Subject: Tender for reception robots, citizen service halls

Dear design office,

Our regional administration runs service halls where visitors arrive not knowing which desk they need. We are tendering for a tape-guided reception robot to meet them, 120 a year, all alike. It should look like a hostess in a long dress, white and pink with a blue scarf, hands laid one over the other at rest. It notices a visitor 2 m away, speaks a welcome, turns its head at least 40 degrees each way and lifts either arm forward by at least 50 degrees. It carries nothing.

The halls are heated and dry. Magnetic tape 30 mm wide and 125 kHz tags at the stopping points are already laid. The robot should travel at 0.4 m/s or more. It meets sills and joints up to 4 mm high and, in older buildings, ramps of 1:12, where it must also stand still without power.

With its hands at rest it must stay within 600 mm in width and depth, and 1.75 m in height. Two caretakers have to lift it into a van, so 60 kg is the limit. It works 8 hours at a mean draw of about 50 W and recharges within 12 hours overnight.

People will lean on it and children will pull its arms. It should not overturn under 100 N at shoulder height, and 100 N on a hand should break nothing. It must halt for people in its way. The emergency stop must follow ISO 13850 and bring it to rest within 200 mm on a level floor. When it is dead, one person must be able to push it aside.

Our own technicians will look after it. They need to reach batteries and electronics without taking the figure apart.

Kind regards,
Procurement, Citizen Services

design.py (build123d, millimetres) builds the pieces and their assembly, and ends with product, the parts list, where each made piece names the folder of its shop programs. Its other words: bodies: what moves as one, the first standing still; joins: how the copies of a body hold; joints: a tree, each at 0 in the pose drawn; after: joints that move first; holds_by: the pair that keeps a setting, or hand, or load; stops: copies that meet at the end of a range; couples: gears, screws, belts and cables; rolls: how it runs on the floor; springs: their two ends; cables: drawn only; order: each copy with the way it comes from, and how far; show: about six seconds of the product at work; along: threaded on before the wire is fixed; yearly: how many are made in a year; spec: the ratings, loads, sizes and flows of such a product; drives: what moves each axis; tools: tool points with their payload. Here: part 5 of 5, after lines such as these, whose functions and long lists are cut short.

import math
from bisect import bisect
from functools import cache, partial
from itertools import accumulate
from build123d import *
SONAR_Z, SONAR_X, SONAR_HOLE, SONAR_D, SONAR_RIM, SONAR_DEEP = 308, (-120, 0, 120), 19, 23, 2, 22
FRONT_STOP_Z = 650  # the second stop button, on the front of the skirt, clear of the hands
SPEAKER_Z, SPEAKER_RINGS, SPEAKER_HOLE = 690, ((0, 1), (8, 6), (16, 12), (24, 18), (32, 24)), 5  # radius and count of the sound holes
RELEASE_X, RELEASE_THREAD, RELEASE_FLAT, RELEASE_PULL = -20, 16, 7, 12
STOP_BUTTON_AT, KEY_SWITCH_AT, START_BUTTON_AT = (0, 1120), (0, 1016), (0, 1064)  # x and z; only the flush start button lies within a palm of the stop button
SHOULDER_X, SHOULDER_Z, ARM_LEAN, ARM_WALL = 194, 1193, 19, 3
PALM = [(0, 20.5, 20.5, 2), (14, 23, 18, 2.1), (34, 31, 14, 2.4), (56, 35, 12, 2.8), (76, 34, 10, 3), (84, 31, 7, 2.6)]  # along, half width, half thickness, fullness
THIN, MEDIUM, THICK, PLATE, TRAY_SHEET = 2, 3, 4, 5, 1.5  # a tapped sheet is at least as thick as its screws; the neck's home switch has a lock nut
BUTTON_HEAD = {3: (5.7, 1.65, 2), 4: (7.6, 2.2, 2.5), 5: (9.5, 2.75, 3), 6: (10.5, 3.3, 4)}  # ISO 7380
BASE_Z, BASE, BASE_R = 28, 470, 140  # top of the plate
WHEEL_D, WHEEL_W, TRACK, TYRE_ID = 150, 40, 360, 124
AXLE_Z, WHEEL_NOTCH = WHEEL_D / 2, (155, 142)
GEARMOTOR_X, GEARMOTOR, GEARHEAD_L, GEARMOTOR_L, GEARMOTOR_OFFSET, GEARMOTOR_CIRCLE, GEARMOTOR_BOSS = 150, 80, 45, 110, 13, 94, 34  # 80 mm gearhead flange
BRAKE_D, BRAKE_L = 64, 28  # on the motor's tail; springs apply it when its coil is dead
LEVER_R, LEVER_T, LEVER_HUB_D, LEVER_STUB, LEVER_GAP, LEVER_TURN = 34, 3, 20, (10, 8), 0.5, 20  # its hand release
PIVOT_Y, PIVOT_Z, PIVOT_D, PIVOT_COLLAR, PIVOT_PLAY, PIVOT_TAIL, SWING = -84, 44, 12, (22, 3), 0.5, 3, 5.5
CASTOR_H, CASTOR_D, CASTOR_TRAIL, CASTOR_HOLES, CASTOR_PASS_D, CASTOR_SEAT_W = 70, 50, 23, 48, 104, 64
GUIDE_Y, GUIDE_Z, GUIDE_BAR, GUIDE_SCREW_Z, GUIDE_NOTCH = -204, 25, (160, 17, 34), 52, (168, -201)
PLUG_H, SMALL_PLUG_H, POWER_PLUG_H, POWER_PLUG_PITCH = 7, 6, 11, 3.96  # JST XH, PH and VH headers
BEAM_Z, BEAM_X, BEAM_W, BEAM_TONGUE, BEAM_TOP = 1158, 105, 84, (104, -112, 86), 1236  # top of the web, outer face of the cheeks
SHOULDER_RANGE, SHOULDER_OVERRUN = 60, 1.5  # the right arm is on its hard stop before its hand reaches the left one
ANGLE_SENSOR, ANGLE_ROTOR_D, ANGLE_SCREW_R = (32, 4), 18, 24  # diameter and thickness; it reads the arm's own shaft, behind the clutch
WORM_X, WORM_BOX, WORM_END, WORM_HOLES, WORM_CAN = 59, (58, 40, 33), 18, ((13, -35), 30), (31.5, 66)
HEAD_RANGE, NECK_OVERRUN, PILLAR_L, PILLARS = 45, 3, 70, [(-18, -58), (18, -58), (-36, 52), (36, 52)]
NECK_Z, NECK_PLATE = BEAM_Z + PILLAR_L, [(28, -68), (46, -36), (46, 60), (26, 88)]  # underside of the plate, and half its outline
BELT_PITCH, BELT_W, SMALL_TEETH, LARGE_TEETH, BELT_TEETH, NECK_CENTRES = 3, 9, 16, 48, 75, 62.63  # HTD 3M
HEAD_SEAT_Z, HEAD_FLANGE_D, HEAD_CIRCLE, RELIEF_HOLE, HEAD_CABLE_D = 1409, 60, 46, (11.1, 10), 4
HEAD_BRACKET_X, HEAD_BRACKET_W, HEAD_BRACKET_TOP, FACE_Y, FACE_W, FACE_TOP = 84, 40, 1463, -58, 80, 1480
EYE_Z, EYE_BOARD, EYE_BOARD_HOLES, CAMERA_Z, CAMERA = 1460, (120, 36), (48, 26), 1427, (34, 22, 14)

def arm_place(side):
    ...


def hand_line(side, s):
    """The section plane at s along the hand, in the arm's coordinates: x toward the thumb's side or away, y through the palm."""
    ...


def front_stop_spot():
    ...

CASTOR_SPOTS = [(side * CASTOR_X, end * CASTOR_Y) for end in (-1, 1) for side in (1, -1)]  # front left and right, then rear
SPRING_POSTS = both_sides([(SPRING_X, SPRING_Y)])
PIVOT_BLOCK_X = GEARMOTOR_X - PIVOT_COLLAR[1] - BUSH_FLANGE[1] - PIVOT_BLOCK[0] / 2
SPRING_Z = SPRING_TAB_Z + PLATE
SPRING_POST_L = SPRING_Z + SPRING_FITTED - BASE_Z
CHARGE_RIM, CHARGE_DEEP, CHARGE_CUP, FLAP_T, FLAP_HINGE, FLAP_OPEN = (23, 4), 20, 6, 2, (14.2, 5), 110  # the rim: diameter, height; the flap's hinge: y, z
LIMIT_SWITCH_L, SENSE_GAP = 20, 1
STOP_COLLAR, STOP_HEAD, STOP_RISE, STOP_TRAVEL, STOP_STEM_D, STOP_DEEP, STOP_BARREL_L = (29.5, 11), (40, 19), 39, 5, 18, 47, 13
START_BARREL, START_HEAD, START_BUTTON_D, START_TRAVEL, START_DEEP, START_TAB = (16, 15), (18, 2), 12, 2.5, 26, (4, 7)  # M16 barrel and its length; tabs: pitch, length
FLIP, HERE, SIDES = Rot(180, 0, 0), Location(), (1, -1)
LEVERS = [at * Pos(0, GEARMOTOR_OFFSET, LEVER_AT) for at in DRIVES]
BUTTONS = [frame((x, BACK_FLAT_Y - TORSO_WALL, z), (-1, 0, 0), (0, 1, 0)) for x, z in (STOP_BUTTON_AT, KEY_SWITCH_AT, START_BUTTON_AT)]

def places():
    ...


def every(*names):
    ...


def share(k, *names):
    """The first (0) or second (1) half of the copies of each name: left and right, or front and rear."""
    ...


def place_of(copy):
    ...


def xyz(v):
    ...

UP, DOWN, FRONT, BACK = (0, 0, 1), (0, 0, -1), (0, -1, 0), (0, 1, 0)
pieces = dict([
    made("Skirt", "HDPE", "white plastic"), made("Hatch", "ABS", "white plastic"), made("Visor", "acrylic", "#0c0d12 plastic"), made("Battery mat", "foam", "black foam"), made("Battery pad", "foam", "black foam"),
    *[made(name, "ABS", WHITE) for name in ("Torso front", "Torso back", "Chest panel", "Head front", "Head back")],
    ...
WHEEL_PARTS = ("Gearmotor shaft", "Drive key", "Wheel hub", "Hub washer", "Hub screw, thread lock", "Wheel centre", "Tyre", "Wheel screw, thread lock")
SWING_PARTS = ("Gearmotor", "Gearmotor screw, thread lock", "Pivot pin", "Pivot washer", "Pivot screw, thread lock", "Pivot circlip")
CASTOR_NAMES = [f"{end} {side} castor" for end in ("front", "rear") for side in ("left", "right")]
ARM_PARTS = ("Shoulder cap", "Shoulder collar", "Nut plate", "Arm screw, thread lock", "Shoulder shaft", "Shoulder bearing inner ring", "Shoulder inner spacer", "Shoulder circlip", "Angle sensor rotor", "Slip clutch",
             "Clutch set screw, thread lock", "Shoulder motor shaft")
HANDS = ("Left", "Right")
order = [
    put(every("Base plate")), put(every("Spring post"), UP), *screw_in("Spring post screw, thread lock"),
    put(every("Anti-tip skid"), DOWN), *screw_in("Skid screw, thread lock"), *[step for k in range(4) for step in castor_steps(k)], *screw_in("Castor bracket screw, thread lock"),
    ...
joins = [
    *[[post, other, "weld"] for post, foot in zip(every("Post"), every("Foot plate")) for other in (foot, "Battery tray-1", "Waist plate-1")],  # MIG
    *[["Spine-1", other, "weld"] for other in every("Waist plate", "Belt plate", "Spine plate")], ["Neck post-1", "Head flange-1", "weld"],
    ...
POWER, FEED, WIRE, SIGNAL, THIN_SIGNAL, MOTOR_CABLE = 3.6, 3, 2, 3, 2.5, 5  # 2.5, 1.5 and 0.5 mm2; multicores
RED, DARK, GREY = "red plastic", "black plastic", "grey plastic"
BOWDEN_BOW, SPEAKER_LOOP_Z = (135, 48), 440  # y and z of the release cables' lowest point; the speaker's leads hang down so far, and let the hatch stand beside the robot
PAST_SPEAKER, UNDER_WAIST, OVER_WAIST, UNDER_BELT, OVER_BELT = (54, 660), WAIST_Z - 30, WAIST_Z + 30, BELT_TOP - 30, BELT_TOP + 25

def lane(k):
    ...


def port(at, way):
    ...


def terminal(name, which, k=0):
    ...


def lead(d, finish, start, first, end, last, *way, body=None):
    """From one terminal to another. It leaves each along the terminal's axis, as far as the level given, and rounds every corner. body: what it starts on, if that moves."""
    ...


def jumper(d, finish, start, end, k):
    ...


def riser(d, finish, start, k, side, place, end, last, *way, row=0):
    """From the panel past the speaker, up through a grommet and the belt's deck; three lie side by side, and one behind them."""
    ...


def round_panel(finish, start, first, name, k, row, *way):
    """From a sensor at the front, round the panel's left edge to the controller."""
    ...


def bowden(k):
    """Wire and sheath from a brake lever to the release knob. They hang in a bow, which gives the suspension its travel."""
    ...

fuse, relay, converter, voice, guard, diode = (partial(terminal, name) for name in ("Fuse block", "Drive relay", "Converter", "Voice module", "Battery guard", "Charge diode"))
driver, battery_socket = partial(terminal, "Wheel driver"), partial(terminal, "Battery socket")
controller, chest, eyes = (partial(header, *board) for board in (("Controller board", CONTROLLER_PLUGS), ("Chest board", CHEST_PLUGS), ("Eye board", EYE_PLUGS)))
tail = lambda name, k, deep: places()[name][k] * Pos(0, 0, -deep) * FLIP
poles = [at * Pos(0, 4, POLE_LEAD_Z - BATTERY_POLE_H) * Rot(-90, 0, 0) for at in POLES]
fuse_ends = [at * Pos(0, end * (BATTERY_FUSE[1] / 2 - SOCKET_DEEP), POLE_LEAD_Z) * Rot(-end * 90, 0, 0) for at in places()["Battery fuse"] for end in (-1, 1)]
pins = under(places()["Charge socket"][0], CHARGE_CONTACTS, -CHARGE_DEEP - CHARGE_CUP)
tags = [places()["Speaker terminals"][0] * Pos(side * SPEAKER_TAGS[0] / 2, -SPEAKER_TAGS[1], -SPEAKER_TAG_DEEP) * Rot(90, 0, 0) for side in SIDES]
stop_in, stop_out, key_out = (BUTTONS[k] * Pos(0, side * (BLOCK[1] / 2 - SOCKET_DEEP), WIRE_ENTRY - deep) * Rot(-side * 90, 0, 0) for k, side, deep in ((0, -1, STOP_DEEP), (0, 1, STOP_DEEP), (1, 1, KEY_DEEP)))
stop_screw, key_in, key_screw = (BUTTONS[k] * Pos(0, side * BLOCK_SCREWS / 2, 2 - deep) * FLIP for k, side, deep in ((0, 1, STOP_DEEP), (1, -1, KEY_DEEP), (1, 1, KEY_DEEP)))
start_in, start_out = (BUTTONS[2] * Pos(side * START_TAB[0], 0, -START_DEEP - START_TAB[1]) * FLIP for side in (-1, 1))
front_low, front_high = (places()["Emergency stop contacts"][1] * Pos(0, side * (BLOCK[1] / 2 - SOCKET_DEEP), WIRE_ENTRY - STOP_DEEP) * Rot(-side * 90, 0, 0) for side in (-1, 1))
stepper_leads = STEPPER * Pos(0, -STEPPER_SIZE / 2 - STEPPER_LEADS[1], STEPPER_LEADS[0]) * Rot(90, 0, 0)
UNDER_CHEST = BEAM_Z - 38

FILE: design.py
# Rails
#   24 V: two 12 V 20 Ah batteries, each with a 30 A fuse at its plus pole and a keyed plug. Their sockets put them in series, to the fuse block; unplugged, the robot is dead.
#     They are charged with 29 V 3 A through the charging socket, an ideal diode that keeps the socket dead, and a 5 A fuse. Minus is bonded to the frame.
#   24 V drives, 20 A fuse: through the relay's first contact to both wheel drivers (limited to 5.5 A each, which gives the 10 N m peak) and the chest board (3 A fuse on the board).
#   24 V control, 5 A fuse: through the battery guard and the key switch to the converter, and on through the back stop button, the start button and the front stop button to the relay's coil.
#     The relay's second contact bridges the start button and holds it in. Either stop button or the key drops it, which cuts every drive and applies both brakes; only the start button brings it back.
#     The controller asks for its charger at 23 V. Under 22 V the guard opens this rail, so that the relay drops and only the guard's own 1 mA flows, until the charger brings 25 V.
#   12 V 3 A, from the converter: voice module and speaker. 5 V 3 A, from the converter: controller, its sensors, eye board and camera.
# Drivers and inputs
#   Wheel motors, their Hall sensors and their brakes (0.3 A): a wheel driver each, commanded by the controller, which bars reversing. Without power each brake holds its wheel with 2.5 N m:
#     enough for a 1:12 ramp (1.4 N m), too little to lift a castor in a stop. The knob under the hatch releases both by cable, and the robot is pushed with about 30 N;
#     each release lever's microswitch then blocks its driver, through the brake's cable.
#   Shoulder motors and their encoders: a DRV8871 each (1.9 A) on the chest board; the worms hold without power. Neck stepper: DRV8825 (1.5 A) on the chest board.
#   Both shoulders' angle sensors, the neck's home switch, two belt sonars and the drives' voltage: chest board, which has a serial link to the controller.
#   Guide sensor, RFID reader, three skirt sonars, remote receiver, the batteries' voltage and the charger's third pin (behind a diode): controller. Eyes and camera: the head cable, through spine and neck post.
#   The relay's third contact: controller, which clears all motion while it is open.
cables = [
    *[cable for k in (0, 1) for cable in (
        lead(POWER, RED, poles[2 * k], -16, fuse_ends[2 * k], -16), jumper(POWER, RED, fuse_ends[2 * k + 1], battery_socket("battery plus", k), 2),
        jumper(POWER, DARK, poles[2 * k + 1], battery_socket("battery minus", k), 1))],
    jumper(POWER, DARK, battery_socket("minus", 0), battery_socket("plus", 1), 4),
    lead(POWER, RED, battery_socket("plus", 0), lane(8), fuse("plus"), lane(8), (100, lane(8), 380)),
    lead(POWER, DARK, battery_socket("minus", 1), lane(6), fuse("minus"), lane(6), (0, lane(6), 345), (108, lane(6), 400), (108, lane(6), 432)),
    jumper(POWER, DARK, fuse("frame"), places()["Panel screw"][2] * Pos(0, 0, BUTTON_HEAD[4][1]), 1),
    jumper(POWER, RED, fuse("drives"), relay("30"), 4),
    jumper(FEED, RED, relay("87 left"), driver("plus", 0), 6), jumper(FEED, DARK, fuse("left"), driver("minus", 0), 0),
    jumper(FEED, RED, relay("87 right"), driver("plus", 1), 5), jumper(FEED, DARK, fuse("right"), driver("minus", 1), 1),
    jumper(WIRE, RED, fuse("key"), guard("in"), 5), jumper(WIRE, DARK, fuse("guard"), guard("minus"), 6), riser(WIRE, RED, guard("out"), 2, 1, -1, key_in, 36),
    riser(WIRE, RED, converter("plus"), 1, -1, 0, key_screw, 36, (-24, 36, KEY_SWITCH_AT[1] + 15)), jumper(WIRE, DARK, fuse("converter"), converter("minus"), 2),
    lead(WIRE, RED, key_out, KEY_SWITCH_AT[1] + 26, stop_in, STOP_BUTTON_AT[1] - 26, (16, 54, START_BUTTON_AT[1])),
    lead(WIRE, RED, stop_out, STOP_BUTTON_AT[1] + 26, start_in, 42, (24, 53, STOP_BUTTON_AT[1] + 26), (24, 42, START_BUTTON_AT[1])),
    riser(WIRE, RED, relay("hold out"), 2, -1, 1, start_out, 36, (-19.5, 36, START_BUTTON_AT[1])), jumper(WIRE, DARK, fuse("coil"), relay("85"), 3),
    riser(WIRE, RED, relay("hold in"), 3, -1, 0, stop_screw, 32, (-30, 42, START_BUTTON_AT[1]), (-30, 32, STOP_BUTTON_AT[1] + 15), row=1),
    lead(WIRE, RED, relay("hold out"), lane(10), front_high, FRONT_STOP_Z + 30, (142, lane(10), 490), (142, -84, 640)),
    lead(WIRE, RED, relay("86"), lane(10), front_low, FRONT_STOP_Z - 50, (142, lane(10), 456), (142, -90, 590)),
    jumper(SIGNAL, GREY, relay("signal"), controller("relay", high=SMALL_PLUG_H), 7),
    riser(FEED, RED, relay("87 chest"), 1, 1, 0, chest("24 V", -POWER_PLUG_PITCH / 2, POWER_PLUG_H), UNDER_CHEST - 30),
    riser(FEED, DARK, fuse("chest"), 1, 1, 1, chest("24 V", POWER_PLUG_PITCH / 2, POWER_PLUG_H), UNDER_CHEST - 30),
    riser(SIGNAL, GREY, controller("chest", high=SMALL_PLUG_H), 0, -1, -1, chest("link", high=SMALL_PLUG_H), UNDER_CHEST - 30),
    jumper(SIGNAL, RED, converter("5 V"), controller("5 V"), 4), jumper(SIGNAL, RED, converter("12 V"), voice("12 V"), 2),
    jumper(WIRE, RED, converter("sense"), controller("battery", -POWER_PLUG_PITCH / 2, POWER_PLUG_H), 8),
    jumper(SIGNAL, GREY, controller("voice", high=SMALL_PLUG_H), voice("control"), 1), jumper(SIGNAL, GREY, controller("receiver"), terminal("Remote receiver", "data"), 3),
    *[lead(WIRE, finish, at, y, tag, SPEAKER_Z - 72, (at.position.X, y, SPEAKER_LOOP_Z), (tag.position.X, y + 8, SPEAKER_LOOP_Z), (tag.position.X, y + 8, SPEAKER_Z - 110))
      for finish, at, tag, y in zip((RED, DARK), (voice("speaker plus"), voice("speaker minus")), tags, (lane(10), lane(11)))],
    lead(WIRE, RED, pins[0], 216, diode("in"), lane(7), (-24, 216, 100), (124, 200, 110), (124, lane(7), 440), (124, lane(7), 560)), jumper(WIRE, RED, diode("out"), fuse("charge"), 9),
    lead(WIRE, DARK, pins[1], 210, fuse("charger"), lane(3), (-16, 210, 94), (128, 194, 104), (128, lane(3), 440)),
    lead(WIRE, GREY, pins[2], 210, controller("charge", high=SMALL_PLUG_H), lane(0), (-124, 204, 100), (-124, lane(0), 440)),
    *bowden(0), *bowden(1),
    jumper(SIGNAL, GREY, controller("left driver"), driver("control", 0), 8), jumper(SIGNAL, GREY, controller("right driver"), driver("control", 1), 5),
    *[lead(d, DARK, port((side * x, r, AXLE_Z + GEARMOTOR_OFFSET), BACK), y, driver(name, k), y + 34, (side * out, y + 20, 120), (side * out, y + 34, 340), body=f"{HANDS[k].lower()} swing arm")
      for k, side in enumerate(SIDES) for d, name, x, r, y, out in ((MOTOR_CABLE, "motor", 62, GEARMOTOR / 2 - 1, 84, 116), (SIGNAL, "Hall", 52, GEARMOTOR / 2 - 1, 92, 106), (SIGNAL, "brake", 26, BRAKE_D / 2, 100, 98))],
    round_panel(GREY, port((GUIDE_BAR[0] / 2 - 10, GUIDE_Y - GUIDE_BAR[1] / 2, GUIDE_Z + GUIDE_BAR[2]), UP), 90, "guide", 0, 1, (132, -116, 250)),
    round_panel(GREY, terminal("RFID reader", "data"), 84, "RFID", 0, 0, (124, -100, 84), (126, -100, 190)),
    round_panel(DARK, tail("Ultrasonic sensor", 2, SONAR_DEEP), -170, "left sonar", 2, 2),
    round_panel(DARK, tail("Ultrasonic sensor", 1, SONAR_DEEP), -180, "middle sonar", 3, 3, (126, -110, 380)),
    round_panel(DARK, tail("Ultrasonic sensor", 0, SONAR_DEEP), -170, "right sonar", 5, 4, (120, -100, 410)),
    lead(HEAD_CABLE_D, GREY, controller("head"), lane(1), eyes("head"), FACE_Y - 32, (70, lane(1), 700), (36, 10, UNDER_WAIST - 24), (0, 0, UNDER_WAIST - 10),
         (0, 0, NECK_Z), (0, 0, HEAD_SEAT_Z + 10), (0, 0, EYE_Z + 38), (0, FACE_Y - 32, EYE_Z + 38)),
    lead(SIGNAL, GREY, eyes("camera"), FACE_Y - 30, terminal("Camera", "data"), FACE_Y - 30),
    lead(SIGNAL, DARK, stepper_leads, 60, chest("stepper"), UNDER_CHEST - 10, (60, NECK_CENTRES, UNDER_CHEST - 10), (32, -32, UNDER_CHEST - 10)),
    lead(THIN_SIGNAL, DARK, tail("Limit switch", 0, LIMIT_SWITCH_L), BEAM_Z + 8, chest("home", high=SMALL_PLUG_H), UNDER_CHEST - 4, (-72, -54, BEAM_Z + 8), (-72, -66, UNDER_CHEST - 4)),
    *[cable for name, side, sonar_k in (("left", 1, 1), ("right", -1, 0)) for cable in (
        lead(SIGNAL, DARK, port((side * (WORM_X - WORM_BOX[2] / 2 + WORM_CAN[0] / 2), -100, SHOULDER_Z), (side, 0, 0)), side * 72, chest(f"{name} motor"), UNDER_CHEST, (side * 72, -100, UNDER_CHEST)),
        lead(THIN_SIGNAL, DARK, port((side * (BEAM_X - PLATE - ANGLE_SENSOR[1] / 2), -ANGLE_SENSOR[0] / 2, SHOULDER_Z), FRONT), -56, chest(f"{name} angle"), UNDER_CHEST, (side * 90, -76, UNDER_CHEST)),
        lead(SIGNAL, DARK, tail("Belt ultrasonic sensor", sonar_k, SONAR_DEEP), -36, chest(f"{name} sonar"), UNDER_CHEST - 20, (side * 26, -36, OVER_BELT)))],
]

product = {
    "name": "Reception service robot",
    "yearly": 120,
    "pieces": pieces,
    "bodies": {
        "base": ["Base plate-1"],
        "left wheel": share(0, *WHEEL_PARTS), "right wheel": share(1, *WHEEL_PARTS),
        **{f"{name.lower()} swing arm": every(f"{name} swing arm") + share(k, *SWING_PARTS) for k, name in enumerate(HANDS)},
        **{f"{name.lower()} brake lever": share(k, "Brake lever") for k, name in enumerate(HANDS)}, "release knob": every("Release knob"), "socket flap": every("Charge socket flap"),
        **{f"{name} {part}": [f"Castor {part}-{k + 1}"] for k, name in enumerate(CASTOR_NAMES) for part in ("fork", "wheel")},
        "left arm": every("Left arm", "Left hand") + share(0, *ARM_PARTS), "right arm": every("Right arm", "Right hand") + share(1, *ARM_PARTS),
        "head": every("Neck post", "Neck collar", "Neck stop pin", "Neck set screw, thread lock", "Large pulley", "Neck circlip", "Neck bearing inner ring", "Head flange", "Head bracket", "Head bracket screw", "Strain relief",
                      "Eye board standoff", "Eye board", "Eye board screw", "Camera", "Camera screw", "Ear block", "Ear block screw", "Ear cap", "Helmet screw", "Head front", "Head back", "Visor"),
        "neck motor": every("Neck stepper shaft", "Small pulley", "Pulley set screw, thread lock"),
        "key": every("Key switch lock"), "stop button": share(0, "Emergency stop head"), "front stop button": share(1, "Emergency stop head"), "start button": every("Start switch button"),
    },
    "joins": joins,
    "joints": [
        *[joint for name, side in zip(("left", "right"), SIDES) for joint in (
            {"name": f"{name} suspension", "type": "hinge", "on": "base", "moves": f"{name} swing arm", "at": [side * PIVOT_BLOCK_X, PIVOT_Y, PIVOT_Z], "axis": [1, 0, 0], "range": [-SWING, SWING]},  # the wheel hangs on its stop only over a hollow, or when the robot is lifted
            {"name": f"{name} wheel", "type": "hinge", "on": f"{name} swing arm", "moves": f"{name} wheel", "at": [side * TRACK / 2, 0, AXLE_Z], "axis": [1, 0, 0]})],
        *[{"name": f"{name} brake lever", "type": "hinge", "on": f"{name} swing arm", "moves": f"{name} brake lever", "at": xyz(at.position), "axis": [-1, 0, 0], "range": [0, LEVER_TURN]}
          for name, at in zip(("left", "right"), LEVERS)],
        {"name": "brake release", "type": "slide", "on": "base", "moves": "release knob", "at": xyz(place_of("Release knob-1").position), "axis": [0, 1, 0], "range": [0, RELEASE_PULL],
         "holds_by": every("Release guide", "Release knob")},
        {"name": "socket flap", "type": "hinge", "on": "base", "moves": "socket flap", "at": xyz((place_of("Charge socket-1") * Pos(0, *FLAP_HINGE)).position), "axis": [1, 0, 0], "range": [0, FLAP_OPEN], "holds_by": "hand"},
        *[joint for name, (x, y) in zip(CASTOR_NAMES, CASTOR_SPOTS) for joint in (
            {"name": f"{name} swivel", "type": "hinge", "on": "base", "moves": f"{name} fork", "at": [x, y, CASTOR_H], "axis": [0, 0, 1]},
            {"name": f"{name} wheel", "type": "hinge", "on": f"{name} fork", "moves": f"{name} wheel", "at": [x, y + CASTOR_TRAIL, CASTOR_D / 2], "axis": [1, 0, 0]})],
        {"name": "left shoulder", "type": "hinge", "on": "base", "moves": "left arm", "at": [SHOULDER_X, 0, SHOULDER_Z], "axis": [-1, 0, 0], "range": [0, SHOULDER_RANGE],
         "after": {"right shoulder": SHOULDER_RANGE}},  # the right hand lies over the left: by their angle sensors the controller keeps the left arm behind the right
        {"name": "right shoulder", "type": "hinge", "on": "base", "moves": "right arm", "at": [-SHOULDER_X, 0, SHOULDER_Z], "axis": [-1, 0, 0], "range": [0, SHOULDER_RANGE]},
        {"name": "head yaw", "type": "hinge", "on": "base", "moves": "head", "at": [0, 0, NECK_Z], "axis": [0, 0, 1], "range": [-HEAD_RANGE, HEAD_RANGE]},
        {"name": "neck motor", "type": "hinge", "on": "base", "moves": "neck motor", "at": [0, NECK_CENTRES, NECK_Z], "axis": [0, 0, 1]},
        {"name": "key", "type": "hinge", "on": "base", "moves": "key", "at": xyz(BUTTONS[1].position), "axis": [0, 1, 0], "range": [-90, 0], "holds_by": every("Key switch body", "Key switch lock")},
        {"name": "stop button", "type": "slide", "on": "base", "moves": "stop button", "at": xyz(BUTTONS[0].position), "axis": [0, -1, 0], "range": [0, STOP_TRAVEL],
         "holds_by": share(0, "Emergency stop button", "Emergency stop head")},
        {"name": "front stop button", "type": "slide", "on": "base", "moves": "front stop button", "at": xyz(front_stop_spot().origin), "axis": xyz(-front_stop_spot().z_dir), "range": [0, STOP_TRAVEL],
         "holds_by": share(1, "Emergency stop button", "Emergency stop head")},
        {"name": "start button", "type": "slide", "on": "base", "moves": "start button", "at": xyz(BUTTONS[2].position), "axis": [0, -1, 0], "range": [0, START_TRAVEL]},
    ],
    # The hard stops of shoulders and neck stand their overrun beyond the ranges, which are the controller's.
    "stops": [{"joint": f"{name.lower()} suspension", "at": at, "between": [f"{name} swing arm-1", f"{stop}-{k + 1}"]} for k, name in enumerate(HANDS) for at, stop in ((-SWING, "Spring post"), (SWING, "Spring cap"))],
    "couples": [{"follows": "neck motor", "drive": "head yaw", "between": ["Small pulley-1", "Large pulley-1"], "belt": "Neck belt-1"},
                *[{"follows": f"{name.lower()} brake lever", "drive": "brake release", "ratio": LEVER_TURN / RELEASE_PULL, "cable": True} for name in HANDS]],
    "springs": [{"copy": f"Wheel spring-{k + 1}", "from": [f"{HANDS[k].lower()} swing arm", [x, y, SPRING_Z]], "to": ["base", [x, y, BASE_Z + SPRING_POST_L]]} for k, (x, y) in enumerate(SPRING_POSTS)],
    "rolls": {"along": [0, -1, 0], "wheels": [["left wheel", "Tyre-1"], ["right wheel", "Tyre-2"], *[[f"{name} wheel", f"Castor wheel-{k + 1}"] for k, name in enumerate(CASTOR_NAMES)]]},
    "drives": [
        *[{"joint": f"{name} wheel", "by": share(k, "Gearmotor", "Gearmotor shaft"), "rated": 7, "peak": 10, "speed": 360, "brake": True} for k, name in enumerate(("left", "right"))],
        *[{"joint": f"{name} shoulder", "by": share(k, "Shoulder motor", "Shoulder motor shaft"), "rated": 5, "peak": 6.5, "speed": 30} for k, name in enumerate(("left", "right"))],
        {"joint": "head yaw", "by": every("Neck stepper", "Neck stepper shaft"), "rated": 0.7, "peak": 0.8, "speed": 45},  # microstepped at 1.5 A, through the 3:1 belt
    ],
    "tools": [{"on": f"{name} hand-1", "at": xyz((arm_place(side) * hand_line(side, PALM[-1][0]).location).position), "payload_kg": 0} for name, side in zip(HANDS, SIDES)],
    "cables": cables,
    "order": order,
    "show": [{"move": {"roll": 400}, "seconds": 1.5}, {"light": True, "move": {"head yaw": 35, "right shoulder": 60}, "seconds": 1.5},
             {"move": {"head yaw": -35, "left shoulder": 40}, "seconds": 1.5}, {"move": {"head yaw": 0, "left shoulder": 0}, "seconds": 1}, {"move": {"right shoulder": 0}, "seconds": 1}],
    "spec": {"grams": 47000, "size": [502, 521, 1547], "volts": 24, "watts": 50, "run_hours": 8},
}
